We've got a customer who runs anti-aircraft gunnery schools and needs something that flies like an enemy aircraft and can be shot at with live rounds. I want us to build them a small radio-controlled target airplane, 1,000 a year. It's a middle-priced product: every one gets hit in the end, but until then it has to fly again and again. It should do 140 km/h level, stay up for an hour on petrol and stand a 3 g pull-out. There's no runway, so it leaves from a catapult, and we'll make the carriage to suit you. Ready to fly I want 47 kg.

The ground set exists already. It sends five tones on 73 MHz: left, right, up, down and hold. If the airplane hears nothing for two seconds, the engine must stop and it must come down by itself, softly enough to be used again. The same goes for a dead battery. The schools issue 6 V batteries, so radio, steering and ignition should run on those. If the radio needs a higher voltage as well, that's yours to sort out.

Crews move it by truck and work outdoors in dust and oil. Keep the span under 4.2 m and the length under 3 m, and let the wings come off with hand tools. We deliver it uncovered, because the schools put on their own fabric. Each one comes with a floor stand for rigging and teaching, which holds the airplane's lowest point at least 800 mm off the floor. Without fuel, airplane and stand together should weigh 56 kg. How you make it and who supplies what is open.

## Design

**What the speed and the mass ask for**

Two wing panels of 1,684 x 520 give 1.75 m². At 140 km/h (38.9 m/s) 47 kg needs a lift coefficient of only 0.28. With a maximum of about 1.3 it flies from 18 m/s. The catapult must reach 22, because the 57 kg reckoned at the end fly only from 20, and a tenth is kept in hand. I estimate 90 N of drag at full speed. That is 90 x 38.9 = 3.5 kW in the air, or about 4.5 kW at the crank. The hardest cases are a 3 g pull-out, a landing on one wheel and the canopy's opening.

**Coming down without a radio**

An airplane that has lost its signal can't be glided in, so it gets a parachute. A 7.3 m canopy has 42 m², and with a drag coefficient of 0.8 it lowers 47 kg at 4.7 m/s.

A latch that needs current to open would fail with a flat battery. Mine needs current to stay shut: the coil holds 45 N against a 25 N spring that draws the bolt. The relay that drops the latch also cuts the ignition and the fuel valve. A spring throws the door up, and the pilot parachute under it pulls out the canopy. Nylon check cords come taut at 95 degrees and brake the door before its stop at 125.

**Taking the landing**

On its belly, with 20 mm of crush, the airplane would stop at 56 g. Telescopic legs with 127 mm of travel bring the average to about 9 g. Two rubber rings on each leg make four strands at 950 N, so 3,800 N at full travel and about 1,140 N at the start. Two legs absorb (1,140 + 3,800) / 2 x 0.127 x 2 = 627 J. An oil damper would add seals that dust ruins. Leg tubes, sliders and axles are 42CrMo4. A brace ahead and a drag brace behind make a tripod of each leg.

**A braced wing that fits either side**

At 3 g each panel lifts 692 N. As a cantilever, the 10 x 60 front spar would see 692 x 0.842 = 582 N m, or 97 MPa, which breaks spruce. A strut at mid-panel leaves 346 x 0.421 = 146 N m, or 24 MPa. The strut is a flat oval steel tube, 30 x 15 x 1, pulled with about 2.2 kN. A screw at its rear branch trims the panel's twist.

Root fittings sit at both ends, so one panel serves port and starboard. Spars and end ribs are routed spruce, the other ribs routed plywood, and the nose is 1 mm plywood bent hot. The three fixed tail panels are alike too.

**Three longerons, not four**

A box fuselage needs a fourth longeron, about 0.5 kg, and another plane of lattice. A triangle, 340 wide and 330 deep between tube axes, is stiff with three. They are 12 mm S355 tube, 1 mm thick above and 1.5 in the keel. A sheet shell would need forming tools and would hide the equipment. A landing on one wheel twists the front bay, so its stay, first diagonals and lower nose tubes have 2 mm walls.

**Two propellers, because there are no ailerons**

Left, right, up and down need only a rudder and an elevator. With one propeller the engine's 11.3 N m would roll the airplane. Wing trim set for 140 km/h gives only (22 / 38.9)² = 32% of its moment at launch. Two opposite propellers nearly cancel the torque at every speed. Gears of 24, 20, 20 and 24 teeth, module 2.5, turn the rear one backwards at crank speed. They cost four gears and a hollow hub. The propellers are maple, 650 across.

**The engine**

4.5 kW at 3,800 rpm is 11.3 N m, modest for a two-stroke of 60 bore and 49 stroke, 277 cm³ in two cylinders. In a single, every 100 g of piston would shake with 390 N. Opposed pistons that move together cancel that, except for a couple across their 30 mm offset.

Crankcase, covers and gear housing are sand-cast A356, since 1,000 a year of each hardly pays for dies. Cylinders are turned 6061 with shrunk-in iron liners. The crank is 42CrMo4, and its hollow rear journal is the inlet valve. A 6204 ball bearing carries its front.

**Fuel that runs uphill**

The tank holds 6.8 litres, or 5 kg, and its middle lies about 100 mm behind the balance point. Its outlet valve lies about 200 mm below the carburettor, which takes 1.5 kPa; on the catapult, at 30 m/s², the 0.51 m forward take 11 more. Crankcase pressure through a check valve should give 14 kPa without a pump, which a launch must confirm, and the cap relieves at 20.

**Steering**

I take 3.2 N m at each hinge at full throw. A 0.9 N m gear motor, a 3.5 to 1 spur stage and a 35 mm arm on a 45 mm horn give 0.9 x 3.5 x 45 / 35 = 4.05 N m, about 3.7 after losses. The lever ratio improves toward both ends of the 22 degree throw. Spur gears don't lock, so whether they hold the surface when the motor stops is to be tested at 3.2 N m; if not, the motor needs a brake. Limit contacts end the travel.

**Radio, batteries and leads**

One board carries receiver, tone filters and relays. A 5 Ah, 6 V battery feeds heaters and latch with 2.6 A, and the motors in bursts. A second 6 V battery feeds ignition and fuel valve, and a 90 V one the valves' plates. The battery box slides 75 mm each way for trim, and its lead lies in a rolling loop. Five plugs with different pin counts can't be swapped. Leads are tied to the keel and a longeron.

**Building and servicing**

Lattice tubes are sawn and notched, and lugs are laser-cut, so neither needs dies at this volume. The truss is welded in a jig and bolted to its stand. Then come tail, tank, receiver, parachute, batteries, door, servo, legs and wings. The engine is built on the bench and goes on last, held by four M8 screws. A wing with its strut comes off with three M6 bolts. The battery box leaves to port once its plug and two wing screws are out.

The stand's legs splay 52 degrees, which puts its tipping edge 0.41 m from the post. With one wing off, the other pulls with about 38 N m, and it takes (620 x 0.41 - 38) / 1.58 = 137 N at the longerons to tip the stand. I ask for a fifth of the weight, 124 N. Legs at 36 degrees would let it go at about 75 N.

**Against the brief**

The model that follows still lacks the changes asked for here; battery relay, canopy, pin switch, front welds and dust protection hold up its release.

- 1,000 a year: not shown; the hours in the welding jig and on the engine bench must be worked out. Cost: not costed. Both are due before release.
- 140 km/h: to be tested; it rests on the 90 N estimate.
- One hour: to be tested. The fuel allows 1.1 kg per kWh.
- 56 kg with stand, without fuel: missed. I estimate 67.5 kg, about 19 of it stand.
- 47 kg ready to fly: missed, at about 53.5 kg before fabric. Will the buyer take both weights, plus 2 kg for the larger canopy below?
- 3 g: to be load-tested. At 57 kg the front spar sees 29 MPa in bending. The root straps and their lugs are 5 mm thick. At 3 mm and 53 kg a strap would see at worst about 350 of the 355 MPa at which it yields, with nothing taken off for the wing's own weight. At 57 kg, with fabric and the larger canopy, 350 x 57 / 53 x 3 / 5 = 226 MPa leaves the usual factor of 1.5, for 0.5 kg.
- Span and length: met, 3.77 m over the fittings at the tips and 2.67 m.
- Wings off with hand tools: met, three M6 bolts a side and two 10 mm spanners.
- Five tones, and the stop after two seconds: to be tested. With a dead radio battery the latch opens by spring. A dead ignition battery is missed: the engine stops, but the parachute opens only when the operator stops sending. An undervoltage relay on that battery must release the latch's relay before the spark fails, and stay out when the battery, rid of its load, recovers; its drop-out voltage is to be tested.
- 6 V supply: met in voltage, plus the 90 V battery. Do the schools issue these two sizes?
- Soft landing: missed, and to be tested with the larger canopy. With an empty tank it arrives with about 563 J, inside the cords' 627, but 1.5 kg of fabric and the weight's own work during the stroke make it 598 + 62 = 660. With a full one it brings about 685 before these; either way the legs reach their stops. The canopy must grow to 9 m: 57 kg then lands at 4.24 m/s with 512 J, plus 71 of the weight's work. The cords hold that only down to a drag coefficient of 512 x 0.8 / (627 - 71) = 0.74, which a drop must confirm. The larger canopy adds 2 kg, needs a bay half as large again, which must rise above the longerons because the truss is full, and moves the balance point 2 x 680 / 57 = 24 mm aft, which the layout must make good.
- Lowest point off the floor: met, about 940 mm under the wheels.
- Dust and oil: missed. The carburettor needs an air filter, and the receiver lid a gasket and plugs for its trimmer holes.
- Flying again and again: not shown. The buyer must say how many flights, and the welds' fatigue be reckoned for them.

Weak spots, all still open:

- A one-wheel landing brings the front welds to an estimated 350 MPa against a yield of 355. That is no margin: the joints need gussets or thicker tubes, reckoned at 57 kg.
- The canopy's pull as it opens at 140 km/h isn't worked out. With the 9 m canopy fully open it would be 927 x 0.8 x 64 = 47 kN; risers, tabs and longerons must be checked for their share, and the canopy reefed if they can't bear it.
- The keel limits the catapult to roughly 1.7 kN, so 57 kg, which flies only from about 20 m/s and must leave at 22, needs 57 x 22² / (2 x 1,700) = 8.1 m of rail, which the carriage's builders must confirm.
- The sliding batteries move the balance point only about 3 mm; ballast must do the rest.
- Without one wing and the engine, which I take as 15 kg, the airplane is tail-heavy, and (476 x 0.41 - 100) / 1.58 = 60 N tips the stand. So a 20 kg sandbag must lie on its front foot whenever the engine is off; neither model nor weights include it yet.
- The door's safety pin must be pulled before launch, or the parachute stays in. A switch at the pin must keep the ignition dead until it is out; its seat beside the check cord and the run of its lead are to be worked out.

design.py (build123d, millimetres) builds the pieces and their assembly, and ends with product, the parts list, where each made piece names the folder of its shop programs. Part 1 of 5:

FILE: design.py
import functools
import math
from collections import namedtuple

from build123d import *


# x runs to the port wing tip, y aft from the wing's leading edge, z up from the top longerons
HEIGHT = 1580  # top longerons above the floor
SIDES = (1, -1)  # port, starboard
PLATE = 3  # lugs, tabs and fittings
EDGE_BREAK = 0.25  # milled on cut pieces that are too long for the tumbler
CLEAR = {2: 2.4, 3: 3.4, 4: 4.5, 5: 5.5, 6: 6.6, 8: 9}  # clearance holes, ISO 273
PITCH = {2: 0.4, 3: 0.5, 4: 0.7, 5: 0.8, 6: 1, 8: 1.25, 10: 1.5, 12: 1.75}
CAP_HEAD = {2: (3.8, 1.5), 3: (5.5, 2.5), 4: (7, 3), 5: (8.5, 4), 6: (10, 5), 8: (13, 6)}  # ISO 4762: head, key
PAN_HEAD = {3: (5.6, 2.4), 4: (8, 3.1)}  # ISO 7045: across, high
HEXAGON = {3: (5.5, 2, 2.4), 4: (7, 2.8, 3.2), 5: (8, 3.5, 4.7), 6: (10, 4, 5.2), 8: (13, 5.3, 6.8), 12: (18, 7.5, 10.8)}  # across flats, bolt head, nut
LOCK_NUT = {3: 4, 4: 5, 5: 6.2, 6: 7, 8: 9.2, 12: 14.4}  # height, over the insert
WASHER = {3: (3.2, 9, 0.8), 5: (5.3, 10, 1), 6: (6.4, 12, 1.6), 12: (13, 24, 2.5)}  # ISO 7089; M3 is ISO 7093
SEALING_RING, SEALING_T = {5: 9, 8: 12, 10: 14}, 1  # DIN 7603: outside
CIRCLIPS = {12: (11.5, 1, 3.3, 1.8, 1.7, 3.4, 3.3), 18: (17, 1.2, 3.9, 2.4, 2, 4, 3.6), 35: (33, 1.5, 5.6, 3.9, 2.5, 5, 5)}  # DIN 471: groove, thickness, lug, back, hole, lug's width, gap
BORE_CLIPS = {47: (49.5, 1.75, 6.4, 4.4, 2.5, 5.5, 7.3), 55: (58, 2, 6.8, 5, 2.5, 5.5, 8)}  # DIN 472, likewise
SPRING_WASHER = (6.4, 14, 1.5)  # DIN 6796, pressed flat
LOW = (Align.CENTER, Align.CENTER, Align.MIN)
HIGH = (Align.CENTER, Align.CENTER, Align.MAX)
X, Y, Z = Vector(1, 0, 0), Vector(0, 1, 0), Vector(0, 0, 1)

# Fuselage: a welded truss of triangular section
WALL, HEAVY_WALL, LANDING_WALL, KEEL_WALL = 1, 1.5, 2, 1.5  # of the truss tubes; those that carry the tank are heavy, those that carry a landing on one wheel heavier
LONGERON, CROSS, LATTICE, STAY, GEAR_TUBE = 12, 10, 8, 6, 20  # tube diameters
BEND = 36  # radius of the longerons' bends
MOUNT_Y, GEAR_Y, FRONT_Y, REAR_Y, BAY_Y, DOOR_Y, STAB_Y, TAIL_Y = -366, -118, 132, 390, 620, 1060, 1415, 1708  # stations
HALF_WIDTH, DEPTH = 170, 330
LEAD = 28  # straight ends of the longerons
TOP_PATH = [(HALF_WIDTH, GEAR_Y, 0), (HALF_WIDTH, REAR_Y, 0), (125, DOOR_Y, 0), (22, TAIL_Y - LEAD, 0), (22, TAIL_Y, 0)]
KEEL_PATH = [(0, MOUNT_Y, -178), (0, MOUNT_Y + LEAD, -178), (0, 112, -DEPTH), (0, REAR_Y, -DEPTH), (0, DOOR_Y, -243), (0, TAIL_Y - LEAD, -43), (0, TAIL_Y, -43)]
GEAR_HALF = 180  # half length of the undercarriage cross tube
POST_AFT, NODE_GAP = 11, 9  # posts behind their station; diagonals beside the posts
GEAR_GAP, STAY_GAP = 12, 8  # the front stay and the first diagonals end close to the undercarriage tube, and the stay to the first cross tube, so that they don't bend the longerons
DRAWER_ROOM = 6  # the third diagonals stand this much further aft, and let the battery box out sideways
FLUSH = 1.5  # lattice tubes lie this far outward, under the fabric
NOSE_TOP, NOSE_SIDE, NOSE_LOW = (64, -22), (64, -100), (52, -130)  # x, z of the tubes' feet on the mount plate
GUSSET_Y, GUSSET_FOOT, STRUT_FOOT = 129, (19, -322), (46, -326)
THRUST_Z, ENGINE_Y = -90, -450  # crank axis; middle between the cylinders
MOUNT_BOLT = (45, 76)
MOUNT_SIZE, MOUNT_WINDOW = (150, 196), (78, 116)
TAB, TAB_HOLE, TAPPED_T = (16, 24), 16, 4  # width, length; hole from the tube; thickness where it is tapped M4
TAB_X, SERVO_TAB_X = 62, 26
BEARER_Y = (1112, 1372)  # cross tubes that carry the servo
TAB_ROWS = [(1, 1, TAB_X), (2, -1, TAB_X), (2, 1, TAB_X), (3, -1, TAB_X), (3, 1, TAB_X), (4, -1, TAB_X), (5, 1, SERVO_TAB_X), (6, -1, SERVO_TAB_X)]  # cross tube, aft or ahead, x
TRAY_Z, TRAY_POST_Y = -152, (432, 590)  # under the battery tray's web
CATAPULT_Y, CATAPULT_DROP = (-200, 366), 32  # lugs under the keel, near its joints
BRIDGE_H, BRIDGE_HALF = 12, 100  # the plate that carries the front spars' thrust across the fuselage: its height, and half of its level part
SKID_Y, SKID_PAD, SKID_BOLT, SKID_T = (STAB_Y + POST_AFT, 1530), (40, 44), (12, 14), 5  # the skid is a tapered leaf spring on two joints of the keel
SKID_WIDTHS, SKID_LEGS, SKID_BEND = (44, 64, 32), (140, 50), (40, 20)  # at its nose, heel and foot; its slope and its foot; angle and radius

# Wing: NACA 23012, two panels that fit either side
CHORD, DIHEDRAL = 520, 7
RIB_PITCH, BAYS, RIB_T, END_RIB_T = 152, 11, 6, 12
PANEL = BAYS * RIB_PITCH + END_RIB_T
ROOT = (194, 17)  # x, z of the chord line at the root
FRONT_SPAR, REAR_SPAR = (125, 135, -21.5, 38.5), (377, 387, -14, 20)  # y from, y to, z from, z to
MID_CHORD = (256, -21, 33)  # y, lower and upper surface between the spars
EDGE = (490, -4, 5)  # y, z from and z to of the trailing edge's front
SKIN = 1
NOSE = [(FRONT_SPAR[1], FRONT_SPAR[3]), (73, FRONT_SPAR[3]), (27, 26.5), (-14.5, -3.6), (99, FRONT_SPAR[2]), (FRONT_SPAR[1], FRONT_SPAR[2])]  # under the skin
NOSE_RADII = [250, 70, 10, 280]
RIB_HOLES = [(172, 8, 38), (226, 7, 36), (280, 5.5, 32), (332, 4, 26)]  # y, z, diameter
FITTING_Z, TENON = 3, 16  # middle of the fittings; height of the spars' tenons
ROOT_ROW, STRUT_ROW = (-40, 0, 40), (-55, -30, 30, 55)  # the bolts along a root strap and a strut fitting, from its middle
STRUT_DROP, STRAP_AT, DOUBLER, STRUT_DOUBLER = -36, 75, (120, 44), (140, 44)  # the doublers spread the bolts' load in the front spar
STRAP_BOLTS, STRAP_EYE, STRAP_W, STRAP_T = [STRAP_AT + x for x in ROOT_ROW], 14, 24, 5  # from the panel's end; the root straps and their lugs are thicker than the other fittings
GUSSET = (80, 48)
STRUT, STRUT_WALL = (30, 15), 1
STRUT_Y = FRONT_SPAR[1] - PLATE / 2
TONGUE_OUT, TONGUE_IN, TONGUE_EYE = 20, 22, 10  # eye from the tube's end; depth in the tube; radius
FORK_AT, TRIM_AT = 250, 58  # the fork and the trim sleeve's middle, from the strut's upper eye
TRIM_SLEEVE, TRIM_EYE, TRIM_LENGTH = (12, 36), (14, 7), 55

# Tail: three like stabilizers in sockets, a rudder and an elevator; spans count from the fuselage's middle
TAIL_SPAR, TAIL_EDGE, TAIL_RIB, TAIL_WALL = 12, 8, 6, 0.8  # tube diameters
SOCKET_WALL, SOCKET_REACH, FRONT_SOCKET_REACH = 1.9, 45, 80
SOCKET, FRONT_SOCKET = TAIL_SPAR + 4, TAIL_EDGE + 4
TAIL_Z = (LONGERON + FRONT_SOCKET) / 2
SPAR_Y = TAIL_Y + PLATE + SOCKET / 2
TAIL_SPAN, TAIL_TIP_RADIUS, STUB = 520, 230, 12
ROOT_RIB = (56, 90)  # on the spar, on the leading edge
SPAR_BOLT_AT, BRACE_AT = 33, 180
HINGE_AT, HINGE_REACH, HINGE_PLAY = (75, 440), 14, 0.4
HINGE_Y = SPAR_Y + HINGE_REACH
PIN, PIN_HOLE, PIN_END = 4, 1, 2.2  # clevis pins, ISO 2341
PIN_FIT, ROD_PIN_FIT = PIN + 0.1, PIN + 0.03  # drilled in the hinges, reamed in horns and arms
ELEVATOR_CHORD, ELEVATOR_RADIUS, ELEVATOR_RIBS = 118, 80, (-370, -130, 130, 370)
RUDDER_CHORD, RUDDER_FOOT, RUDDER_RIBS = 200, 15, (250, 366)
RUDDER_BOW, RUDDER_RADII = (48, 145, 504), [110, 130]  # heights of the bow's start, knee and top
HORN, THROW = 45, 22  # arm; degrees each way
FIN_BRACE, CAP_T = (12, 2), 1

# Undercarriage: telescopic legs on rubber cord; lengths count down the leg from its top eye
GEAR_WALL, LEG_EYE_X, SPLAY, RAKE = 1.5, 196, 16, 5
LEG, LEG_WALL, SLIDER, SLIDER_WALL = 25, 1.3, 22, 2
LEG_END, SLIDER_SPAN, AXLE_AT, TRAVEL = 425, (179, 592), 575, 127
CORD_AT, CORD, SPOOL = (194, 379), 13, (14, 30, 20, 3)  # moving and fixed spools; cord; spool: barrel, flange, length, flange thickness
LEG_LOAD = 3800  # newtons on each leg at the end of its travel, when it lands under the parachute
SPOOL_GAP = 0.5
FORK_PLAY = 0.2  # each leg's tongue hangs between two lugs
BRACE_ON_LEG, BRACE_ON_KEEL, BRACE_FLAT = 412, (-275, 108), 20  # a brace ahead and a drag brace behind make a tripod with each leg
HANGER_X = 126  # two hangers tie the keel at the front braces to the undercarriage tube
BRACE_ENDS = 9  # beyond the holes
AXLE, AXLE_ROOT, AXLE_COLLAR, AXLE_IN = 12, 16, (20, 16, 24), 15  # collar: diameter, from and to the leg's axis
WHEEL, TYRE_W, TYRE_STRETCH, RIM, RIM_FLANGE = 175, 48, 1, 80, 88
HUB_W, HUB_LIP, WHEEL_BUSH = 46, 15, (AXLE, 16, 12)
WHEEL_AT = AXLE_COLLAR[2] + 0.25 + HUB_W / 2
AXLE_CLIP_AT = AXLE_COLLAR[2] + HUB_W + 3
# Display stand
STAND_Y, POST, INNER_POST, STAND_WALL, STAND_LEG = 156, 45, 40, 2.4, 40
POST_Z, INNER_POST_Z = (-1372, -655), (-900, -470)
CHEEK = [(462, -345), (400, -350), (112, -350), (-228, -234), (-234, -254), (-20, -374), (119, -470), (193, -470), (456, -374)]
STAND_TURN, STAND_SPLAY, STAND_TOP, STAND_LEG_AT, STAND_PLATE = 54, 52, -1066, 66, 4
STAND_FOOT = 100
STAND_BOLT, STAND_LUG, STAND_LUG_REACH = 8, 26, (22, 64)  # each leg is bolted between two lugs of the spider and two clasps of its tie
SADDLE_BOLT, SADDLE_EDGE, SADDLE_LAP = (36, -353), 10, (32, 50)  # x, z; round the holes; on the riser. The saddle holds the keel gusset against rolling

# Engine, in its own frame: z forward along the crank from between the cylinders
BORE, STROKE, ROD, STAGGER = 60, 49, 116, 15
GASKET, DRAFT, BARB_TIP = 0.5, 2, 25
SUNK_HEAD = 13.5  # M6, ISO 10642
WEB_D, WEB_Z, CRANKPIN, CRANKPIN_W = 76, 38, 22, 18
RUNNING, LOCATING, IN_WOOD, TIGHT = 0.05, 0.04, 0.5, 0.04  # play of a running fit, of a cover's register and of a hub in its propeller; grip of aluminium on a shaft
SEAT_GRIP, CUP_GRIP = 0.025, 0.02  # N7 in aluminium for a ball bearing, which a circlip keeps when the engine is hot; N6 in steel for a needle bearing
RING_GRIP, SLIDING = 0.01, 0.02  # grip of steel on a bearing's ring; play of a ring or shaft that is pushed in by hand
GEAR_GRIP, HUB_GEAR_GRIP = 0.03, 0.04  # the gears' fits carry the firing torque, and their keys only back them up
CAM_SEAT, CAM_PEG, TIMER_PILOT, TIMER_SWING = (23, 5), (3, 2), (33, 3), 10  # the timer's cam is pegged in the journal; its body turns on the sleeve, so many degrees each way
JOURNAL, INLET, INLET_Z, INLET_D, CRANK_TAIL = 30, 22, -100, 21, -116  # the hollow rear journal is the inlet valve
INLET_TURN, INLET_WINDOW, CARB_BORE = 140, (26, 20), 20  # the journal's port from the throw: open from 155 before to 55 after top dead centre
MAIN_BEARING, MAIN_Z, MAIN_SEAL, MAIN_SEAL_Z = (20, 47, 14), 47, (20, 35, 7), 66  # 6204; DIN 3760
GEAR_SEAT, NOSE_D, NOSE_THREAD, CRANK_END = 18, 17, 12, 268
TAPER = (196, 230, 10)  # the front hub's seat: from, to, and 1 in so many
KEY, HUB_KEY, KEYWAY_PLAY = (6, 14, 3.5), (5, 20, 3), 0.05  # DIN 6885: width, length, depth in the shaft. The hollow rear hub takes no deeper key
CASE_D, CASE_Z, REGISTER, REGISTER_DEPTH = 116, 67, 100, 5
CASE_SCREW, CASE_RIB = (42.5, 42.5), 9
DECK, NECK_D, NECK_BORE, STUD_CIRCLE = 88, 102, 78, 90
COVER_Z, COVER_BOSS, SLEEVE_D, SLEEVE_FLANGE = 41, 60, 36, (44, 2.7)
SLEEVE_PIN = (4, 12)  # keeps the sleeve's window under the carburettor
SLEEVE_GRIP, SLEEVE_BORE = 0.06, JOURNAL + 0.04  # pressed in, its bore closes to the journal's size
MOUNT_Z = ENGINE_Y - MOUNT_Y + PLATE  # the mount plate's face
FLANGE_SIZE, FLANGE_BAR, REAR_BLOCK, CARB_Y, CARB_SCREW, TIMER_SCREW, TAP_Y = (118, 176), 24, (58, 54), 24, 19, 22.5, -42
CARB_FLANGE = (2 * CARB_SCREW + 14, 28)
MODULE, SHAFT_TEETH, COUNTER_TEETH, GEAR_W, COUNTER_W, BACKLASH = 2.5, 24, 20, 12, 21, 0.15
GEARBOX_Z, GEAR_A_Z, GEAR_D_Z, THRUST_FACE, HOUSING_TOP, HOUSING_NOSE = 75, 76, 97, 110, 116, 135
LAYSHAFT, LAYSHAFT_L, LAYSHAFT_Z, COUNTER_BOSS = 11.99, 50, 69, 22
NEEDLE_BEARING = (12.02, 16, 10)  # HK1210; inside its needles when it is pressed in
HOUSING_ROOM, HOUSING_WALL, HOUSING_NOSE_D, HOUSING_SEAT, FILLER_Y = (36, 31), 5, 74, 112, -64
HOUSING_SCREWS = [(0, 45), (51, -8), (56, -73), (0, -88), (-56, -73), (-51, -8)]
HUB_BEARING, HUB_BEARING_Z, HUB_SEAL, INNER_BEARING, NOSE_SEAL = (35, 55, 10), 113, (40, 62, 7), (NOSE_D, 26, 5), (NOSE_D, 30, 7)  # 6907; DIN 3760; 6803; DIN 3760
REAR_HUB_Z, HUB_FLANGE_T, REAR_FLANGE, FRONT_FLANGE, FACEPLATE = 92, 7, 78, 76, 70
PROP_Z, PROP_T, PROP_BORE, PROP_BOLTS, PROP_TURN = (143, 205), 40, 35, 54, (3, 66)  # rear and front
# the blade: radius, chord, thickness, twist, how square and how tapered its section is; at 3800 rpm and 140 km/h the pair takes 4.5 kW and pulls 90 N
BLADE = [(0, 78, 48, 0, 3.2, 0), (25, 75, 48, 0, 3.2, 0), (50, 62, 42, 6, 2.9, 0), (80, 56, 27, 28, 2.3, 0.1), (120, 59, 16, 37, 2, 0.3), (170, 62, 11.5, 36, 2, 0.3),
         (220, 56, 9, 32, 2, 0.3), (270, 44, 7.5, 28, 2, 0.3), (305, 30, 6, 26, 2, 0.25), (325, 14, 4.5, 25, 2, 0.2)]
BARREL_TOP, FIN_D, FIN_ROOT, FIN_GAP, FIN_PITCH, FINS = 172, 104, (83, 76), 4, 6, 12
FIN_NOTCH, WASHER_ROOM = 8, 16  # the fins are notched along the four head screws, and the head round their washers
LINER_D, LINER_FOOT, LINER_LIP = 66, 66, (72, 5)
LINER_GRIP, FIRE_LAND = 0.15, (66, 70, 0.3)  # shrunk in, it stays tight to 200 C; the head's screws press the gasket on this narrow land, and so clamp the lip
LINER_BORE = BORE + 0.09  # shrunk in, it closes to the bore's size
EXHAUST_AT, EXHAUST_D, STUB_D, STUB_SEAT, STUB_L = 127, 22, 28, 37, 42
STUB_PIN, STUB_PIN_AT = (4, 28), 46.5  # holds the stub when heat loosens its fit
TRANSFER_AT, TRANSFER_D, FLUTE_D, FLUTE_TURNS = 124, 16, 18, (52, 90, 128)  # cross scavenging: the ports face the exhaust, and blow on the piston's deflector
SPIGOT_L, SPIGOT_CUT = 4, 18  # the cylinder's spigot is cut away from this far above the axis, where the transfer passages open
HEAD_T, HEAD_FIN_TOP, HEAD_SLOT, HEAD_PITCH, CHAMBER, HEAD_SEAT, PLUG_ROOM = 23, 34, 5, 8, (58, 44, 13), 12, 28
PISTON_Z, PISTON_POCKET, CROWN_T, SKIRT, GUDGEON = (-26, 30), (46, 20), 6, (54, 12), (14, 50)
DEFLECTOR, RIDGE, RIDGE_RADIUS, RIDGE_SLOPE = (54, 40, 12), (9, 12), 6, 17  # its foot, top and height; y from and to of its ridge; the hollow that turns the charge up; its slope to the exhaust
PISTON_PLAY, PIN_GROOVE = (0.2, 0.4), (14.6, 1.1)  # cold, at skirt and lands; DIN 472
RING, RING_AT, RING_PEG, PEG_TURN = (2, 2.4), (23, 17.5), (2, 6), 0  # height, depth; above the pin; the pegs keep the rings' gaps between the ports
ROD_W, BIG_END, SMALL_END, ROD_SHANK, ROD_BOLT, ROD_EAR = 17.4, 32, 22, 12, 16, (21, 11)
ROD_DOWEL, ROD_DOWEL_AT, OIL_HOLE = (3, 10), (16.5, 3), 3  # both dowels lie near one side, so that the cap fits one way only

# Fuel tank: 6.8 litres
TANK_Y, TANK_SECTION, TANK_CORNER, TANK_T, LID_T = (162, 350), [(105, 0), (105, -100), (52, -204)], 10, 0.8, 1.5
TANK_END_T = 1.5  # the flat ends bear the 20 kPa at which the cap blows off
FILLER, FILLER_AT, TANK_BOSS, VENT_AT, OUTLET_Y = (24, 32, 16), (0, 250), (10, 16, 8), (-45, 190), 190  # thread, outside, height
VALVE_BODY, VALVE_AXIS, VALVE_COIL, VALVE_STROKE = (20, 24), 14, (26, 32), 4  # the fuel valve is open only while the ignition is on
# Receiver
RADIO_Y, RADIO_W, RADIO_FLOOR, RADIO_SCREWS, RADIO_SCREW_Z = (414, 588), 150, -78, (440, 562), -8
SOCKETS, SOCKET_Z = {"Battery": (7, 43.5, -1), "Ignition": (4, 14.5, -1), "Latch": (3, -14.5, -1), "Antenna": (2, -43.5, -1), "Servo": (8, 14, 1)}, -40  # GX16, keyed, each with other pins: pins, x, end
PLUG_THREAD, PLUG_RING, PLUG_L = (16, 11.5), 19, 39
TRIMMERS = [(-44, -49), (-16, -50)]  # of the radio stage and the detector, under holes in the lid
BOARD, BOARD_HOLES, STANDOFF = (140, 144, 2), [(65, 67), (0, 67), (-65, 67), (-65, -67), (0, -54), (65, -67)], 8
TERMINALS = [(x, -1) for x in (13, 26, 0, -13, -26, 42, -42)] + [(x, 1) for x in (-14, 14, 28, 41)]  # radio, ignition and plate batteries, coil, latch, switch, antenna; elevator, rudder, its centring contacts and their feed
ANTENNA, SWITCH_AT, INSULATOR = 305, (42, 425), (14, 12)
MAST_REACH = 13  # the mast stands on the centre line ahead of the second cross tube, where the risers lift clear over it
SWITCH_BUSH, SWITCH_CASE = 12, (29, 17.5, 20)
SOLENOID, SOLENOID_Y, SOLENOID_FOOT, LATCH_PIN, LATCH_STROKE = (30, 42, 30), 415, (19, 10), 4, 8
# Batteries, in a box that slides to trim the airplane, and comes out to port when its two wing screws are out
BATTERY, BATTERY_SIZES, TERMINAL_GAP = 67, ((67, 97), (140, 35), (67, 35)), 17  # height; width and length of the 4R25, the ignition and the plate battery
BOX_Y, BOX_SIZE, BOX_SLIDE, BOX_GROMMET_Z, BOX_SCREW_Z = 497, (152, 105, 68.2), 75, 42, 62
BOX_ROWS, CLAMP_X, CLAMP_Y, BOX_DOOR = (-33.5, 18), 31, (0, 36), -37  # the clamp screws stand in the gap at the terminals; the box passes the lattice this far ahead
LID_PLAY = 0.2  # of the lid on the box, a side
TRAY_Y, TRAY_W, TRAY_SIDE = (405, 620), 100, 14
# Parachute bay and door
BAY, BAY_FLOOR, BAY_FOLD, BAY_SIDE, BAY_TOP = ((42, 656), (20, 1016)), -195, 70, 199, (108, 86)  # half width and y of the floor's ends; it holds a hand-packed canopy of 9.5 litres
BAY_CHINE = 8  # each side is folded in two steps, so that the other clears the brake's punch
BAY_HEM = 6  # the rims that the canopy is drawn over are hemmed outward
PACK_TOP, PILOT, PILOT_Y, BREAK_CORD = 8, (160, 9), 540, 1  # the door lifts the pilot parachute into the wind, which breaks the cord that ties it on
DOOR_W, DOOR_ENDS, DOOR_TOP, DOOR_FLANGE, DOOR_OPENS = 230, (440, 1030), 26, 16, 125  # open, it leans aft as a ramp for the pack
DOOR_NOSE, DOOR_LIP = 10.5, (40, 35)  # the lip's width and slope: it pushes the bolt back as the door shuts
SAFETY_PIN, SAFETY_Z, SAFETY_PULL = (5, 15), 16, 40  # keeps the door shut on the ground, and is pulled before the launch
PIANO, PIANO_RIVETS, PIANO_HOLE, KNUCKLE, POST_X = (180, 16, 0.8), (-60, 0, 60), 9, 3.6, 30
DOOR_EAR, EAR_HOLE, SPRING_TAB_Y, DOOR_SPRING = (1041, -4), 4.5, 820, (2, 12.5, 72, 167)  # wire, outside, coils, free length
CHECK_EYE, CHECK_HOLE, CHECK_X = (732, 16), 3, 100  # a check cord in each side of the door, and where it is spliced round the cross tube
CHECK_CORD, CHECK_TAUT = 2.5, 95  # braided nylon, which stretches a fifth at 450 N: it comes taut at this angle, and brakes the door before its stop
RISER_Y, RISER_LEAN, SHACKLE_Y, SHACKLE = (-85, 403), 72, 500, 34  # the risers are fast as far ahead of the balance point as behind it
# Servo: two like drives in one case
SERVO_W, SERVO_T, PAN_T, SERVO_LIFT, PAN_Y, PAN_FLOOR = 92, 2, 0.8, 20, (1158, 1284, 1331), -42
ELEVATOR_SERVO, RUDDER_SERVO, SERVO_GROMMET = (1232, -12), (10, 1276), (32, -22)  # y, z; x, y; x, z
SERVO_MODULE, PINION_TEETH, WHEEL_TEETH, SERVO_PILLAR, PILLAR_L = 0.8, 18, 63, 21.5, 20
SERVO_SHAFT, SERVO_FLATS, SERVO_BUSH, ARM, ARM_AT = 10, 6, (8, 12, 8, 16, 2), 35, 9  # bush: bore, outside, length, flange, its thickness
PINION_Z, WHEEL_Z, GEAR_HUBS = (-17, -10, -4), (-16, -9.5, -4.5), (12, 16)  # hub, teeth, end
MOTOR_OFF, MOTOR_RING, WAFER_Z, WAFER_SCREW = 7, 31, -33, 13.5
PUSH_ROD, ROD_BODY, ROD_END, CLEVIS = 4, 6, 16, (8, 16, 24)  # DIN 71752 G 4 x 16: square, slot and shank from the pin
GROMMET, GROMMET_HOLE = (8, 12, 16), 12.2  # bore, groove, flange
TIE, KEEL_TIES, RAIL_TIES, LEAD_OFF = (1, 3.6), (740, 860, 970), (185, 330), 7.5  # cable ties: section, stations; the leads from the tube's axis
COIL, COIL_Z, COIL_SCREW = (55, 120), -86, 38


def frame(origin, z_dir, x_dir):
    """A place whose z lies along z_dir, and whose x lies as near to x_dir as it can."""
    z_dir, x_dir = Vector(z_dir).normalized(), Vector(x_dir)
    return Plane(origin=origin, z_dir=z_dir, x_dir=x_dir - z_dir * x_dir.dot(z_dir)).location


def spot(place, *point):
    return (place * Pos(*point)).position


def way(place, direction):
    return spot(place, *direction) - place.position


def polar(radius, degrees):
    return radius * math.cos(math.radians(degrees)), radius * math.sin(math.radians(degrees))


def circle_of(diameter, count, start=0):
    return [polar(diameter / 2, start + 360 * k / count) for k in range(count)]


def corners(x, y):
    return [(x, y), (-x, y), (-x, -y), (x, -y)]


def rounded(points, radius):
    """A sketch of a polygon whose corners all have one radius."""
    with BuildSketch() as sketch:
        Polygon(*points, align=None)
        fillet(sketch.vertices(), radius)
    face = sketch.sketch.face()
    return face if face.normal_at().Z > 0 else -face


def eyed(*eyes):
    """A sketch of a link: circles (x, y, radius), each joined to the next by tangents."""
    with BuildSketch() as sketch:
        for x, y, r in eyes:
            with Locations((x, y)):
                Circle(r)
        for (x0, y0, r0), (x1, y1, r1) in zip(eyes, eyes[1:]):
            along, spread = math.degrees(math.atan2(y1 - y0, x1 - x0)), math.degrees(math.acos((r0 - r1) / math.hypot(x1 - x0, y1 - y0)))
            ends = (x0, y0, r0, -1), (x1, y1, r1, -1), (x1, y1, r1, 1), (x0, y0, r0, 1)
            Polygon(*[Vector(x, y) + polar(r, along + side * spread) for x, y, r, side in ends], align=None)
    return sketch.sketch


def strip(points, thickness, radius=None):
    """The section of a bent sheet round its middle line; radius is the inside one, or one for each bend."""
    inside = radius if isinstance(radius, list) else [radius or thickness] * (len(points) - 2)
    with BuildSketch() as sketch:
        with BuildLine():
            FilletPolyline(*points, radius=[r + thickness / 2 for r in inside])
        trace(line_width=thickness)
    return sketch.sketch


def lathe(points):
    """The half section of a turned shape about z, from its corners (diameter, z)."""
    with BuildSketch(Plane.XZ) as section:
        Polygon(*[(d / 2, z) for d, z in points], align=None)
    return section.sketch


def bore(diameter, depth, *places):
    """Flat-bottomed holes that start at each place and run down its -z."""
    with Locations(*places):
        Cylinder(diameter / 2, depth, align=HIGH, mode=Mode.SUBTRACT)


def drill(diameter, *places, reach=100):
    """Holes right through, along the z of each place."""
    with Locations(*places):
        Cylinder(diameter / 2, 2 * reach, mode=Mode.SUBTRACT)


def plate(outline, thickness, *holes):
    """A flat piece on z = 0; each of the holes is a diameter and its places."""
    with BuildPart() as part:
        extrude(outline, thickness, dir=Z)
        for diameter, places in holes:
            drill(diameter, *places)
    return part.part


def sleeve(inside, outside, length):
    with BuildPart() as part:
        Cylinder(outside / 2, length, align=LOW)
        Hole(inside / 2)
    return part.part


class Run(namedtuple("Run", "a b d")):
    """A straight length of tube from a to b."""

    @property
    def axis(self):
        return (self.b - self.a).normalized()

    @property
    def length(self):
        return (self.b - self.a).length

    def cut(self, **plane):
        """The seat where the tube crosses x, y or z = value."""
        (name, value), = plane.items()
        normal = {"x": X, "y": Y, "z": Z}[name]
        return Seat(self.a + self.axis * ((value - self.a.dot(normal)) / self.axis.dot(normal)), self.axis, self.d)


Seat = namedtuple("Seat", "point axis d")  # a tube that a member is notched to; with d = 0, a plate and its normal
Member = namedtuple("Member", "run seats place")


def on_path(path, d, y, side=1):
    """The seat at station y on a bent tube."""
    a, b = next((a, b) for a, b in zip(path, path[1:]) if y <= b[1])
    return Run(Vector(side * a[0], *a[1:]), Vector(side * b[0], *b[1:]), d).cut(y=y)


def member(d, start, end, outward=None):
    """A tube between two seats; outward sets it off their axes, toward that side."""
    along, ends = end.point - start.point, []
    for seat in (start, end):
        across = along.cross(seat.axis).normalized() if outward and seat.d else Vector()
        ends.append(seat.point + across * math.copysign(min(FLUSH, (seat.d - d) / 2 - 0.5), across.dot(outward or Z)))
    run = Run(*ends, d)
    return Member(run, (start, end), frame(run.a, run.axis, start.axis))


def own_seats(tube):
    """A member's seats in its own coordinates, in which it runs up z."""
    back = tube.place.inverse()
    return [Seat(spot(back, *seat.point), way(back, seat.axis), seat.d) for seat in tube.seats]


def notch(seat):
    drill(seat.d, Plane(seat.point, z_dir=seat.axis).location, reach=60)


def notched_tube(tube, wall=WALL):
    """A straight member, notched to the tubes and mitred to the plates that it meets."""
    seats, run = own_seats(tube), tube.run
    extra = [0 if seat.d else run.d for seat in seats]
    with BuildPart() as part:
        with BuildSketch(Plane.XY.offset(-extra[0])):
            Circle(run.d / 2)
            Circle(run.d / 2 - wall, mode=Mode.SUBTRACT)
        extrude(amount=run.length + sum(extra))
        for seat, inward in zip(seats, (1, -1)):
            if seat.d:
                notch(seat)
            else:
                split(bisect_by=Plane(seat.point, z_dir=seat.axis * math.copysign(1, inward * seat.axis.Z)))
    return part.part


def bent_tube(points, radii, d, wall, *seats):
    with BuildPart() as part:
        with BuildLine() as line:
            FilletPolyline(*points, radius=radii)
        with BuildSketch(Plane(points[0], z_dir=Vector(points[1]) - Vector(points[0]))):
            Circle(d / 2)
            Circle(d / 2 - wall, mode=Mode.SUBTRACT)
        sweep(path=line.wire())
        for seat in seats:
            notch(seat)
    return part.part


def convex(*circles):
    """A sketch of a belt round circles (x, y, radius), given anticlockwise."""
    with BuildSketch() as sketch:
        with BuildLine():
            turns = [math.degrees(math.atan2(y1 - y0, x1 - x0) - math.acos((r0 - r1) / math.hypot(x1 - x0, y1 - y0))) for (x0, y0, r0), (x1, y1, r1) in zip(circles, circles[1:] + circles[:1])]
            for k, ((x0, y0, r0), (x1, y1, r1)) in enumerate(zip(circles, circles[1:] + circles[:1])):
                CenterArc((x0, y0), r0, turns[k - 1], (turns[k] - turns[k - 1]) % 360)
                Line(Vector(x0, y0) + polar(r0, turns[k]), Vector(x1, y1) + polar(r1, turns[k]))
        make_face()
    return sketch.sketch


def pad(width, height, radius, y=0):
    """A rounded rectangle, as a function of how far it is drawn in."""
    return lambda inset: rounded([(dx, y + dy) for dx, dy in corners(width / 2 - inset, height / 2 - inset)], radius - inset)


def drafted(outline, start, end, mode=Mode.ADD):
    """Raises outline(inset) from z = start to end, narrowing by the draft."""
    loft([Plane.XY.offset(start) * outline(0), Plane.XY.offset(end) * outline(abs(end - start) * math.tan(math.radians(DRAFT)))], ruled=True, mode=mode)


def post(d, start, end, *places):
    """Round cast bosses, d across at z = start."""
    length = abs(end - start)
    with Locations(*[Location((x, y, start), (0 if end > start else 180, 0, 0)) for x, y in places or [(0, 0)]]):
        Cone(d / 2, d / 2 - length * math.tan(math.radians(DRAFT)), length, align=LOW)


def involute(module, teeth, backlash):
    """A spur gear's outline, 20 degrees, with a tooth on +x."""
    pitch = module * teeth / 2
    base, tip, root = pitch * math.cos(math.radians(20)), pitch + module, pitch - 1.25 * module
    unwound = lambda r: math.tan(a := math.acos(min(base / r, 1))) - a
    half = lambda r: math.degrees((math.pi * module / 2 - backlash) / 2 / pitch + unwound(pitch) - unwound(r))
    start = max(base, root)
    flank = [root] * (root < base) + [start + (tip - start) * k / 3 for k in range(4)]
    with BuildSketch() as outline:
        Polygon(*[polar(r, 360 * k / teeth + side * half(r)) for k in range(teeth) for side in (-1, 1) for r in flank[::-side]], align=None)
    return outline.sketch


def meshing(turn, teeth, toward, other_teeth):
    """The turn of a gear that lies in the direction toward from one that is turned by turn."""
    return toward + 180 + 180 / other_teeth + (toward - turn) * teeth / other_teeth


def keyway_top(bore_d, key):
    return bore_d / 2 + key[0] - key[2] + 0.3


def keyway(bore_d, key):
    """Broached along +y of a hub."""
    Box(key[0] + KEYWAY_PLAY, keyway_top(bore_d, key), 600, align=(Align.CENTER, Align.MIN, Align.CENTER), mode=Mode.SUBTRACT)


def radial(turn, radius, z):
    return frame((*polar(radius, turn), z), polar(1, turn), Z)


def key_seat(shaft_d, z, key):
    return Plane((0, shaft_d / 2 - key[2], z), x_dir=Z, z_dir=Y)


def key_outline(key):
    with BuildSketch() as outline:
        SlotOverall(key[1], key[0])
    return outline.sketch


def taper_d(z):
    """The crank's diameter on the front hub's seat; before it, the front nose bearing slides on."""
    return NOSE_D - SLIDING / 2 - (z - TAPER[0]) / TAPER[2]


def sheet(place, thickness, *points):
    """Adds one flat of a bent piece."""
    extrude(place * Face(Wire.make_polygon(points)), thickness, dir=way(place, Z))


def fold(place, a, b, angle, thickness, height, skew=(0, 0), radius=None):
    """Adds a flange at the edge a-b of the flat that lies to its right, and gives the flange's place: x along the bend, y away from it."""
    length, inside = math.dist(a, b), radius or thickness
    axis, edge = inside + thickness if angle > 0 else -inside, place * frame(a, Z, Vector(b) - Vector(a))
    revolve(edge * Face(Wire.make_polygon([(0, 0, 0), (length, 0, 0), (length, 0, thickness), (0, 0, thickness)])), Axis(spot(edge, 0, 0, axis), way(edge, X) * angle), abs(angle))
    flange = edge * Pos(0, 0, axis) * Rot(angle, 0, 0) * Pos(0, 0, -axis)
    sheet(flange, thickness, (0, 0), (length, 0), (length + skew[1], height), (skew[0], height))
    return flange


def pan(width, length, thickness, ends, sides):
    """Adds a floor on z = 0 with walls of the heights given, all over the outside."""
    x, y = width / 2 - 2 * thickness, length / 2 - 2 * thickness * bool(ends)
    floor = corners(x, y)[::-1]
    sheet(Pos(), thickness, *floor)
    for k in range(4):
        if height := (ends, sides)[k % 2]:
            fold(Pos(), floor[k], floor[(k + 1) % 4], 90, thickness, height - 2 * thickness)


def sideways(x, y, z):
    """On a wall that faces along x."""
    return frame((x, y, z), X * x, Y)


def longeron_tab(y, side, lean):
    """A tab along a top longeron, which points inward and leans up."""
    return frame(top(y, side).point, Z, top(y, side).axis * side) * Rot(lean, 0, 0) * Pos(0, LONGERON / 2, -PLATE / 2)


def double_d(diameter, flats):
    with BuildSketch() as outline:
        Circle(diameter / 2)
        Rectangle(flats, 2 * diameter, mode=Mode.INTERSECT)
    return outline.sketch


def top(y, side):
    return on_path(TOP_PATH, LONGERON, y, side)


def keel(y):
    return on_path(KEEL_PATH, LONGERON, y)


def gear_tube(x):
    return Seat(Vector(x, GEAR_Y, 0), X, GEAR_TUBE)


def truss_side(side):
    """The members of one side, each with the pieces that its ends are welded to."""
    hand, out, rail = "left" if side > 0 else "right", X * side, f"Top longeron-{1 + (side < 0)}"
    foot = lambda x, z, y=MOUNT_Y: Seat(Vector(side * x, y, z), Y, 0)
    low = member(CROSS, foot(*GUSSET_FOOT, GUSSET_Y), foot(*NOSE_LOW))
    low_name, cross = f"Lower nose tube {hand}-1", "Undercarriage tube-1"
    tubes = {
        "Lower nose tube": (low, "Keel gusset-1", "Mount plate-1"),
        "Upper nose tube": (member(CROSS, gear_tube(side * HALF_WIDTH), foot(*NOSE_TOP)), cross, "Mount plate-1"),
        "Nose diagonal": (member(LATTICE, gear_tube(side * (HALF_WIDTH - 14)), foot(*NOSE_SIDE)), cross, "Mount plate-1"),
        "Nose post": (member(LATTICE, low.run.cut(y=GEAR_Y), gear_tube(side * (HALF_WIDTH - 8))), low_name, cross),
        "Diagonal 1": (member(LATTICE, low.run.cut(y=GUSSET_Y - 8), top(GEAR_Y + GEAR_GAP, side)), low_name, rail),
        "Keel hanger": (member(LATTICE, keel(BRACE_ON_KEEL[0]), gear_tube(side * HANGER_X), out), "Keel-1", cross),
        "Diagonal 6": (member(LATTICE, keel(SKID_Y[1] + 4), top(SKID_Y[0] + NODE_GAP, side), out), "Keel-1", rail),
    }
    stations = FRONT_Y, REAR_Y, BAY_Y, DOOR_Y, STAB_Y
    for k, y in enumerate(stations, 1):
        tubes[f"Post {k}"] = member(LATTICE, keel(y + POST_AFT), top(y + POST_AFT, side), out), "Keel-1", rail
    for k, (fore, aft) in enumerate(zip(stations, stations[1:]), 2):
        ends = [y + DRAWER_ROOM * (fore == REAR_Y) for y in (fore + POST_AFT + NODE_GAP, aft - 2 * NODE_GAP)]
        lower, upper = ends[::-1] if fore == BAY_Y else ends
        tubes[f"Diagonal {k}"] = member(LATTICE, keel(lower), top(upper, side), out), "Keel-1", rail
    return {f"{name} {hand}": tube for name, tube in tubes.items()}


TRUSS = {**truss_side(1), **truss_side(-1)}
RAILS = "Top longeron-1", "Top longeron-2"
TRUSS |= {f"Cross tube {k}": (member(CROSS, top(y, 1), top(y, -1)), *RAILS) for k, y in enumerate((FRONT_Y, REAR_Y - 8, BAY_Y, DOOR_Y - 8, *BEARER_Y), 1)}
TRUSS["Nose stay"] = member(LATTICE, gear_tube(30 - HALF_WIDTH), TRUSS["Upper nose tube left"][0].run.cut(y=MOUNT_Y + 30)), "Undercarriage tube-1", "Upper nose tube left-1"
TRUSS["Front stay"] = member(LATTICE, top(GEAR_Y + GEAR_GAP, 1), top(FRONT_Y - STAY_GAP, -1), Z), *RAILS
TRUSS["Tail stay"] = member(STAY, top(STAB_Y + 25, 1), top(TAIL_Y - 110, -1), Z), *RAILS
TRUSS |= {f"Tray post {k}": (member(CROSS, keel(y), Seat(Vector(0, y, TRAY_Z), Z, 0)), "Keel-1", "Battery tray-1") for k, y in enumerate(TRAY_POST_Y, 1)}
CROSS_Y = {k: TRUSS[f"Cross tube {k}"][0].run.a.Y for k in range(1, 7)}
SKID_HOLES = [(x, side * SKID_BOLT[1]) for x in (SKID_BOLT[0], -SKID_BOLT[0] - (keel(SKID_Y[1]).point - keel(SKID_Y[0]).point).length) for side in SIDES]  # from the rear pad's middle


def wing_place(side):
    return Pos(side * ROOT[0], 0, ROOT[1]) * Rot(0, -side * DIHEDRAL, 0) * Pos(-PANEL * (side < 0), 0, 0)


def strut_run(side):
    return Run(Vector(side * STRUT_FOOT[0], STRUT_Y, STRUT_FOOT[1]), spot(wing_place(side), PANEL / 2, STRUT_Y, STRUT_DROP), STRUT[1])


ROOT_EYE = spot(wing_place(1), -STRAP_EYE, 0, FITTING_Z)
STRUT_LENGTH = strut_run(1).length  # eye to eye
TRIM_AFT = REAR_SPAR[0] - PLATE - TRIM_EYE[1] / 2 - STRUT_Y
FORK = member(CROSS, Seat(Vector((STRUT[0] - STRUT[1]) / 2, 0, STRUT_LENGTH - FORK_AT), Z, STRUT[1]), Seat(Vector(TRIM_AFT, 0, STRUT_LENGTH - TRIM_AT), Z, TRIM_SLEEVE[0]))
SPAR_BOLTS = [*STRAP_BOLTS, *(PANEL / 2 + x for x in STRUT_ROW), *(PANEL - x for x in STRAP_BOLTS[::-1])]


# in a tail surface's own frame its spar runs along x, and y is aft
def tail_spar(x):
    return Seat(Vector(x, 0, 0), X, TAIL_SPAR)


def bow_seat(x, y, d):
    return Seat(Vector(x, y, 0), X, d)


STAB_CHORD = SPAR_Y - STAB_Y
TIP = TAIL_SPAN - TAIL_EDGE
STAB_BOW = [(STUB, -STAB_CHORD, 0), (TIP, -STAB_CHORD, 0), (TIP, 0, 0)]
ELEVATOR_BOW = [(-TIP, 0, 0), (-TIP, ELEVATOR_CHORD, 0), (TIP, ELEVATOR_CHORD, 0), (TIP, 0, 0)]
RUDDER_PATH = [(RUDDER_BOW[0], 0, 0), (RUDDER_BOW[1], RUDDER_CHORD, 0), (RUDDER_BOW[2], RUDDER_CHORD, 0), (RUDDER_BOW[2], 0, 0)]
STAB_RIB = member(TAIL_RIB, tail_spar(ROOT_RIB[0]), bow_seat(ROOT_RIB[1], -STAB_CHORD, TAIL_EDGE))
ELEVATOR_RIB = member(TAIL_RIB - 1, tail_spar(0), bow_seat(0, ELEVATOR_CHORD, TAIL_RIB))
RUDDER_RIB = member(TAIL_RIB - 1, tail_spar(0), bow_seat(0, RUDDER_CHORD, TAIL_RIB))


LEG_NORMAL = way(Rot(-RAKE, 0, 0), Y)  # of the plane in which both legs lie


def leg_place(side):
    """At the leg's top eye: z up the leg, x outward."""
    return frame((side * LEG_EYE_X, GEAR_Y, 0), way(Rot(-RAKE, 0, 0) * Rot(0, -side * SPLAY, 0), Z), side * X)


def brace_tabs(side, y):
    """The tabs on leg and keel that one brace is bolted to: y toward the brace, z away from its flat."""
    leg = leg_place(side)
    seats = Seat(spot(leg, 0, 0, -BRACE_ON_LEG), way(leg, Z), LEG), keel(y)
    places = []
    for seat, other in (seats, seats[::-1]):
        along = (other.point - seat.point).normalized()
        out = (along - seat.axis * along.dot(seat.axis)).normalized()
        normal = out.cross(seat.axis) * side
        hole = seat.point + along * ((math.sqrt(seat.d ** 2 / 4 - WALL ** 2) + TAB_HOLE) / along.dot(out))
        places.append(frame(hole + normal * WALL - out * TAB_HOLE, normal, out.cross(normal)))
    return places


def leg_brace(side, y):
    """A brace's place, with z along it and x square to its lower flat; the distance of its holes; the twist of its upper flat."""
    tabs = brace_tabs(side, y)
    run = Run(*(spot(tab, 0, TAB_HOLE, -WALL) for tab in tabs), CROSS)
    place = frame(run.a, run.axis, way(tabs[0], Z))
    normal = way(place.inverse(), way(tabs[1], Z))
    return place, run.length, math.degrees(math.atan(normal.Y / normal.X))


STAND_DROP = HEIGHT + STAND_TOP - STAND_PLATE  # height of the stand's legs
STAND_LEAN = math.tan(math.radians(STAND_SPLAY))
STAND_TIE_Z = POST_Z[0] + STAND_PLATE + STAND_LEG / 2
STAND_TIE = (POST * 0.75, STAND_LEG_AT + (STAND_TOP - STAND_TIE_Z) * STAND_LEAN - STAND_LEG / 2 * math.hypot(1, STAND_LEAN))  # radii of its ends
STAND_BOLT_DROPS = (STAND_LUG_REACH[0], STAND_TOP - STAND_TIE_Z)
STAND_LEG_HOLES = [(STAND_DROP - drop) * math.hypot(1, STAND_LEAN) for drop in STAND_BOLT_DROPS]


CENTRES = MODULE * (SHAFT_TEETH + COUNTER_TEETH) / 2
LAY_X = MODULE * COUNTER_TEETH / 2
LAY_Y = -math.sqrt(CENTRES ** 2 - LAY_X ** 2)
LAYSHAFTS = (LAY_X, LAY_Y), (-LAY_X, LAY_Y)
LAY_TURN = math.degrees(math.atan2(LAY_Y, LAY_X))
FIRST_TURN = meshing(0, SHAFT_TEETH, LAY_TURN, COUNTER_TEETH)
SECOND_TURN = meshing(FIRST_TURN, COUNTER_TEETH, 180, COUNTER_TEETH)
HUB_TURN = meshing(SECOND_TURN, COUNTER_TEETH, -LAY_TURN, SHAFT_TEETH) % (360 / SHAFT_TEETH)
HUB_BOLT_TURN = round(PROP_TURN[0] - HUB_TURN), PROP_TURN[1]  # of each hub's bolts from its key
FRONT_HUB_Z, PROP_FRONT = PROP_Z[1] - HUB_FLANGE_T, [z + PROP_T + PLATE for z in PROP_Z]
HUB_KEY_Z = (FRONT_HUB_Z + TAPER[1]) / 2
CRANK_KEYS = (GEAR_SEAT, GEAR_A_Z + GEAR_W - KEY[1] / 2 - 0.5, KEY), (taper_d(HUB_KEY_Z), HUB_KEY_Z, HUB_KEY)  # shaft, middle, key
REAR_KEY = HUB_BEARING[0], (GEAR_D_Z + HUB_BEARING_Z) / 2, KEY
NOSE_SEAL_Z = PROP_FRONT[0] - NOSE_SEAL[2] - 1
INNER_BEARING_Z = REAR_HUB_Z, NOSE_SEAL_Z - INNER_BEARING[2] - 0.5  # the first is pressed on the crank and the second in the hub, so the gearbox closes by hand
HUB_SEAL_Z, HUB_CLIP_Z = HOUSING_NOSE - HUB_SEAL[2] - 0.5, HUB_BEARING_Z + HUB_BEARING[2]
BARREL_FACE = BARREL_TOP - GASKET - FIRE_LAND[2]
STUDS = circle_of(STUD_CIRCLE, 4, 45)
NECKS = [frame((0, 0, side * STAGGER), side * X, -side * Z) for side in SIDES]  # z along each cylinder, y up
FIN_GROOVES = [(DECK + 6 + FIN_PITCH * k, FIN_ROOT[DECK + 6 + FIN_PITCH * k > EXHAUST_AT + STUB_D / 2]) for k in range(FINS)]  # where each starts, and its root
NOTCH_Z = (FIN_GROOVES[0][0] + FIN_NOTCH / 2, FIN_GROOVES[-1][0] + FIN_GAP - FIN_NOTCH / 2)
HEAD_SLOTS = [(k - 5.5) * HEAD_PITCH for k in range(12)]


TAB_TOP = PLATE / 2
TANK_SCREWS, RADIO_MOUNTS, BAY_SCREWS, SERVO_MOUNTS = ([(side * x, CROSS_Y[k] + aft * (CROSS / 2 + TAB_HOLE)) for k, aft, x in TAB_ROWS[n:n + 2] for side in SIDES] for n in (0, 2, 4, 6))
TANK_PATH = [(-x, z) for x, z in TANK_SECTION] + TANK_SECTION[::-1]
RADIO_MID, DECK_TOP = sum(RADIO_Y) / 2, TAB_TOP + LID_T
LATCH_Z = DECK_TOP + SOLENOID[2] / 2
ANTENNA_AT = (0, CROSS_Y[2] - CROSS / 2 - MAST_REACH)
SOCKET_PLACES = {name: frame((x, RADIO_MID + end * (RADIO_Y[1] - RADIO_MID - 1), SOCKET_Z), end * Y, Z) for name, (_, x, end) in SOCKETS.items()}  # on the wall's inside
SOLENOID_SCREWS = [(x, SOLENOID_Y + y) for x, y in corners(*SOLENOID_FOOT)[::2]]
DOOR_HINGE = Vector(0, DOOR_ENDS[1] + 2, DOOR_TOP + KNUCKLE / 2)
SPRING_TAB = longeron_tab(SPRING_TAB_Y, 1, 0)
SPRING_RUN = Run(spot(SPRING_TAB, 0, TAB_HOLE, PLATE / 2), Vector(DOOR_W / 2 - 0.5, *DOOR_EAR), DOOR_SPRING[1])
SPRING_TIP = 0.7  # from the middle of a hole to the wire that bears in it
SERVO_TOP = TAB_TOP + SERVO_LIFT + PAN_T + SERVO_T
SERVO_CENTRES, MOTOR_Z = SERVO_MODULE * (PINION_TEETH + WHEEL_TEETH) / 2, -SERVO_T - PILLAR_L - PLATE
DRIVES = [frame((-SERVO_W / 2, *ELEVATOR_SERVO), -X, -Y), frame((*RUDDER_SERVO, SERVO_TOP), Z, -Y)]  # z along the output shaft, x toward the motor, y along the arm
MOTOR = Pos(SERVO_CENTRES, 0, MOTOR_Z) * Rot(0, 0, 90)
MOTOR_SCREWS = [(SERVO_CENTRES + MOTOR_OFF + x, y) for x, y in circle_of(MOTOR_RING, 3)]
PILLARS, WAFER_SCREWS = corners(SERVO_PILLAR, SERVO_PILLAR), [(0, side * WAFER_SCREW) for side in SIDES]
HORN_EYES = [Vector(spot(DRIVES[0], 0, 0, ARM_AT).X, HINGE_Y, TAIL_Z + HORN), Vector(HORN, HINGE_Y, SERVO_TOP + ARM_AT)]
PUSH_RODS = [Run(spot(drive, 0, ARM, ARM_AT), eye, PUSH_ROD) for drive, eye in zip(DRIVES, HORN_EYES)]


# Standard parts


@functools.cache
def make_cap_screw(d, length):
    head, key = CAP_HEAD[d]
    with BuildPart() as screw:
        Cylinder(head / 2, d, align=LOW)
        Cylinder(d / 2, length, align=HIGH)
        with BuildSketch(Plane.XY.offset(d)):
            RegularPolygon(key / 2, 6, major_radius=False)
        extrude(amount=-d / 2, mode=Mode.SUBTRACT)
    return screw.part


@functools.cache
def make_pan_screw(d, length):
    head, high = PAN_HEAD[d]
    with BuildPart() as screw:
        revolve(lathe([(0, -length), (d, -length), (d, 0), (head, 0), (head, high / 2), (0.6 * head, high), (0, high)]), Axis.Z)
        with Locations((0, 0, high)):
            for turn in (0, 90):
                Box(d, d / 5, high, rotation=(0, 0, turn), mode=Mode.SUBTRACT)
    return screw.part


@functools.cache
def make_bolt(d, length):
    flats, high, _ = HEXAGON[d]
    with BuildPart() as bolt:
        with BuildSketch():
            RegularPolygon(flats / 2, 6, major_radius=False)
        extrude(amount=high)
        Cylinder(d / 2, length, align=HIGH)
    return bolt.part

@functools.cache
def make_nut(d, high=None):
    """A self-locking nut, or a plain one of the given height."""
    flats, _, plain = HEXAGON[d]
    with BuildPart() as nut:
        with BuildSketch():
            RegularPolygon(flats / 2, 6, major_radius=False)
        extrude(amount=high or plain)
        if not high:
            Cylinder(0.435 * flats, LOCK_NUT[d], align=LOW)
        Hole(d / 2)
    return nut.part


@functools.cache
def make_washer(d):
    return sleeve(*WASHER[d])


@functools.cache
def make_sealing_ring(d):
    return sleeve(d + 0.2, SEALING_RING[d] - 0.1, SEALING_T)


@functools.cache
def make_clevis_pin(length):
    with BuildPart() as pin:  # ISO 2341 B
        revolve(lathe([(0, -length), (PIN - 1, -length), (PIN, 0.8 - length), (PIN, 0), (PIN + 2, 0), (PIN + 2, 1), (0, 1)]), Axis.Z)
        drill(PIN_HOLE, Location((0, 0, PIN_END - length), (90, 0, 0)))
    return pin.part


@functools.cache
def make_split_pin(d, shaft):
    """ISO 1234, along y through a shaft, with its legs bent apart."""
    wire = 0.9 * d
    with BuildPart() as pin:
        Cylinder(wire / 2, shaft + 2 * wire, rotation=(90, 0, 0))
        with Locations((0, shaft / 2 + 1.6 * wire, 0)):
            Cylinder(1.1 * wire, 0.8 * wire)
            Hole(0.5 * wire)
        with Locations((0, -shaft / 2 - 0.8 * wire, 0)):
            Box(4 * wire, 0.6 * wire, 0.8 * wire)
    return pin.part


# Fuselage


def make_top_longeron():
    return bent_tube(TOP_PATH, BEND, LONGERON, WALL, gear_tube(HALF_WIDTH))


def make_keel():
    return bent_tube(KEEL_PATH, BEND, LONGERON, KEEL_WALL)


def make_undercarriage_tube():
    return sleeve(GEAR_TUBE - 2 * GEAR_WALL, GEAR_TUBE, 2 * GEAR_HALF)


def truss_wall(name):
    if name.startswith(("Lower nose tube", "Diagonal 1", "Front stay")):
        return LANDING_WALL
    return HEAVY_WALL if name in ("Cross tube 1", "Cross tube 2") else WALL


def make_truss_tube(name):
    """One of the posts, diagonals, stays and cross tubes in TRUSS."""
    return notched_tube(TRUSS[name][0], truss_wall(name))


def make_mount_plate():
    with BuildSketch() as outline:
        RectangleRounded(*MOUNT_SIZE, 16)
        RectangleRounded(*MOUNT_WINDOW, 20, mode=Mode.SUBTRACT)
    return plate(outline.sketch, PLATE, (CLEAR[8], corners(*MOUNT_BOLT)))


def make_tail_plate():
    wide, low = TOP_PATH[-1][0] + 14, KEEL_PATH[-1][2] - 12
    return plate(rounded([(12, low), (wide, -4), (wide, TAIL_Z + 6), (10, TAIL_Z + 26), (-10, TAIL_Z + 26), (-wide, TAIL_Z + 6), (-wide, -4), (-12, low)], 5), PLATE)


def make_keel_gusset():
    (x, z), (ear_x, ear_z) = ((x, z + DEPTH) for x, z in (STRUT_FOOT, SADDLE_BOLT))
    half = [(14, -15), (ear_x - SADDLE_EDGE, ear_z - SADDLE_EDGE), (ear_x + SADDLE_EDGE, ear_z - SADDLE_EDGE), (x + 11, z - 11), (x + 11, z + 12)]
    with BuildSketch() as outline:
        add(rounded(half + [(-x, z) for x, z in half[::-1]], 8))
        with Locations((0, 20)):
            SlotCenterToCenter(40, LONGERON, rotation=90, mode=Mode.SUBTRACT)
    return plate(outline.sketch, PLATE, (CLEAR[6], [(x, z), (-x, z), (ear_x, ear_z), (-ear_x, ear_z)]))


def wing_lug_outline():
    """Astride a top longeron at the origin."""
    with BuildSketch() as outline:
        add(eyed((0, 2, 11), (ROOT_EYE.X - HALF_WIDTH, ROOT_EYE.Z, 9)))
        Rectangle(40, 40, align=(Align.CENTER, Align.MAX), mode=Mode.SUBTRACT)
        Circle(LONGERON / 2, mode=Mode.SUBTRACT)
    return outline.sketch


def make_wing_lug():
    return plate(wing_lug_outline(), STRAP_T, (CLEAR[6], [(ROOT_EYE.X - HALF_WIDTH, ROOT_EYE.Z)]))


def make_wing_bridge():
    """Both front lugs in one, on the first cross tube."""
    foot = CROSS / 2
    with BuildSketch() as outline:
        Polygon((0, foot), (HALF_WIDTH, foot), (ROOT_EYE.X, ROOT_EYE.Z + 9), (BRIDGE_HALF, foot + BRIDGE_H), (0, foot + BRIDGE_H), align=None)
        add(Pos(HALF_WIDTH, 0) * wing_lug_outline())
        Rectangle(HALF_WIDTH, foot, align=(Align.MIN, Align.MIN), mode=Mode.SUBTRACT)
        with Locations((HALF_WIDTH, 0)):
            Circle(LONGERON / 2, mode=Mode.SUBTRACT)
        mirror(about=Plane.YZ)
    return plate(outline.sketch, STRAP_T, (CLEAR[6], [(side * ROOT_EYE.X, ROOT_EYE.Z) for side in SIDES]))


def tab_outline(width, reach, end):
    """A tab that stands on y = 0, with its hole at y = reach."""
    with BuildSketch() as outline:
        add(eyed((0, 0, width / 2), (0, reach, end)))
        Rectangle(2 * width, width, align=(Align.CENTER, Align.MAX), mode=Mode.SUBTRACT)
    return outline.sketch


def make_frame_tab():
    return plate(tab_outline(TAB[0], TAB_HOLE, TAB[1] - TAB_HOLE), TAPPED_T, (4, [(0, TAB_HOLE)]))  # tapped M4


def make_plain_tab():
    return plate(tab_outline(TAB[0] + 6, TAB_HOLE, TAB[1] - TAB_HOLE), PLATE, (CLEAR[5], [(0, TAB_HOLE)]))


def make_catapult_lug():
    reach = CATAPULT_DROP - LONGERON / 2
    return plate(tab_outline(44, reach, 11), PLATE, (CLEAR[6], [(0, reach)]))


def make_skid_pad():
    return plate(RectangleRounded(*SKID_PAD, 4), TAPPED_T, (CLEAR[5], SKID_HOLES[:2]))


def make_tail_skid():
    (nose, heel, foot), (slope, sole), (angle, radius), under = SKID_WIDTHS, SKID_LEGS, SKID_BEND, Pos(0, 0, -SKID_T)
    half, taper = [(SKID_HOLES[-1][0] - 8, nose / 2), (-SKID_PAD[0] / 2, heel / 2), (SKID_PAD[0] / 2 + 4, heel / 2)], (heel - foot) / 2
    with BuildPart() as skid:
        sheet(under, SKID_T, *half, *[(x, -y) for x, y in half[::-1]])
        leg = fold(under, half[-1], (half[-1][0], -heel / 2), -angle, SKID_T, slope, (taper, -taper), radius)
        fold(leg, (taper, slope), (heel - taper, slope), angle, SKID_T, sole, radius=radius)
        drill(CLEAR[5], *SKID_HOLES)
    return skid.part


# Wing


def spar(y0, y1, z0, z1):
    with BuildPart() as part:
        with BuildSketch():
            with Locations((PANEL / 2, (z0 + z1) / 2)):
                Rectangle(PANEL - 2 * END_RIB_T, z1 - z0)
            with Locations((PANEL / 2, FITTING_Z)):
                Rectangle(PANEL, TENON)
        extrude(amount=y1 - y0)
        drill(CLEAR[5], *[(x, FITTING_Z) for x in SPAR_BOLTS])
        drill(6.4, *[(x, FITTING_Z + side * (TENON / 2 + 2)) for x in (END_RIB_T - 2, PANEL - END_RIB_T + 2) for side in SIDES])  # room for the cutter
    return part.part


def make_front_spar():
    return spar(*FRONT_SPAR)


def make_rear_spar():
    return spar(*REAR_SPAR)


EDGE_SECTION = [(EDGE[0], EDGE[1]), (CHORD, -1), (CHORD, 1), (EDGE[0], EDGE[2])]


def make_trailing_edge():
    with BuildPart() as edge:
        with BuildSketch(Plane.YZ):
            Polygon(*EDGE_SECTION, align=None)
        extrude(amount=PANEL)
    return edge.part


def airfoil(start, end):
    """The wing's section under the skin, between two stations of the chord."""
    (_, front, low, high), (rear, back, rear_low, rear_high) = FRONT_SPAR, REAR_SPAR
    with BuildSketch() as section:
        with BuildLine():
            FilletPolyline(*NOSE, radius=NOSE_RADII)
            ThreePointArc((front, low), MID_CHORD[:2], (rear, rear_low))
            Polyline((rear, rear_low), (back, rear_low), EDGE_SECTION[0], EDGE_SECTION[-1], (back, rear_high), (rear, rear_high))
            ThreePointArc((rear, rear_high), MID_CHORD[::2], (front, high))
        make_face()
        with Locations(((start + end) / 2, 0)):
            Rectangle(end - start, CHORD, mode=Mode.INTERSECT)
    return section.sketch


def make_nose_rib():
    return plate(airfoil(0, FRONT_SPAR[0]), RIB_T, (30, [(88, 8)]))


def make_centre_rib():
    return plate(airfoil(FRONT_SPAR[1], REAR_SPAR[0]), RIB_T, *[(d, [(y, z)]) for y, z, d in RIB_HOLES])


def make_tail_rib():
    return plate(airfoil(REAR_SPAR[1], EDGE[0]), RIB_T)
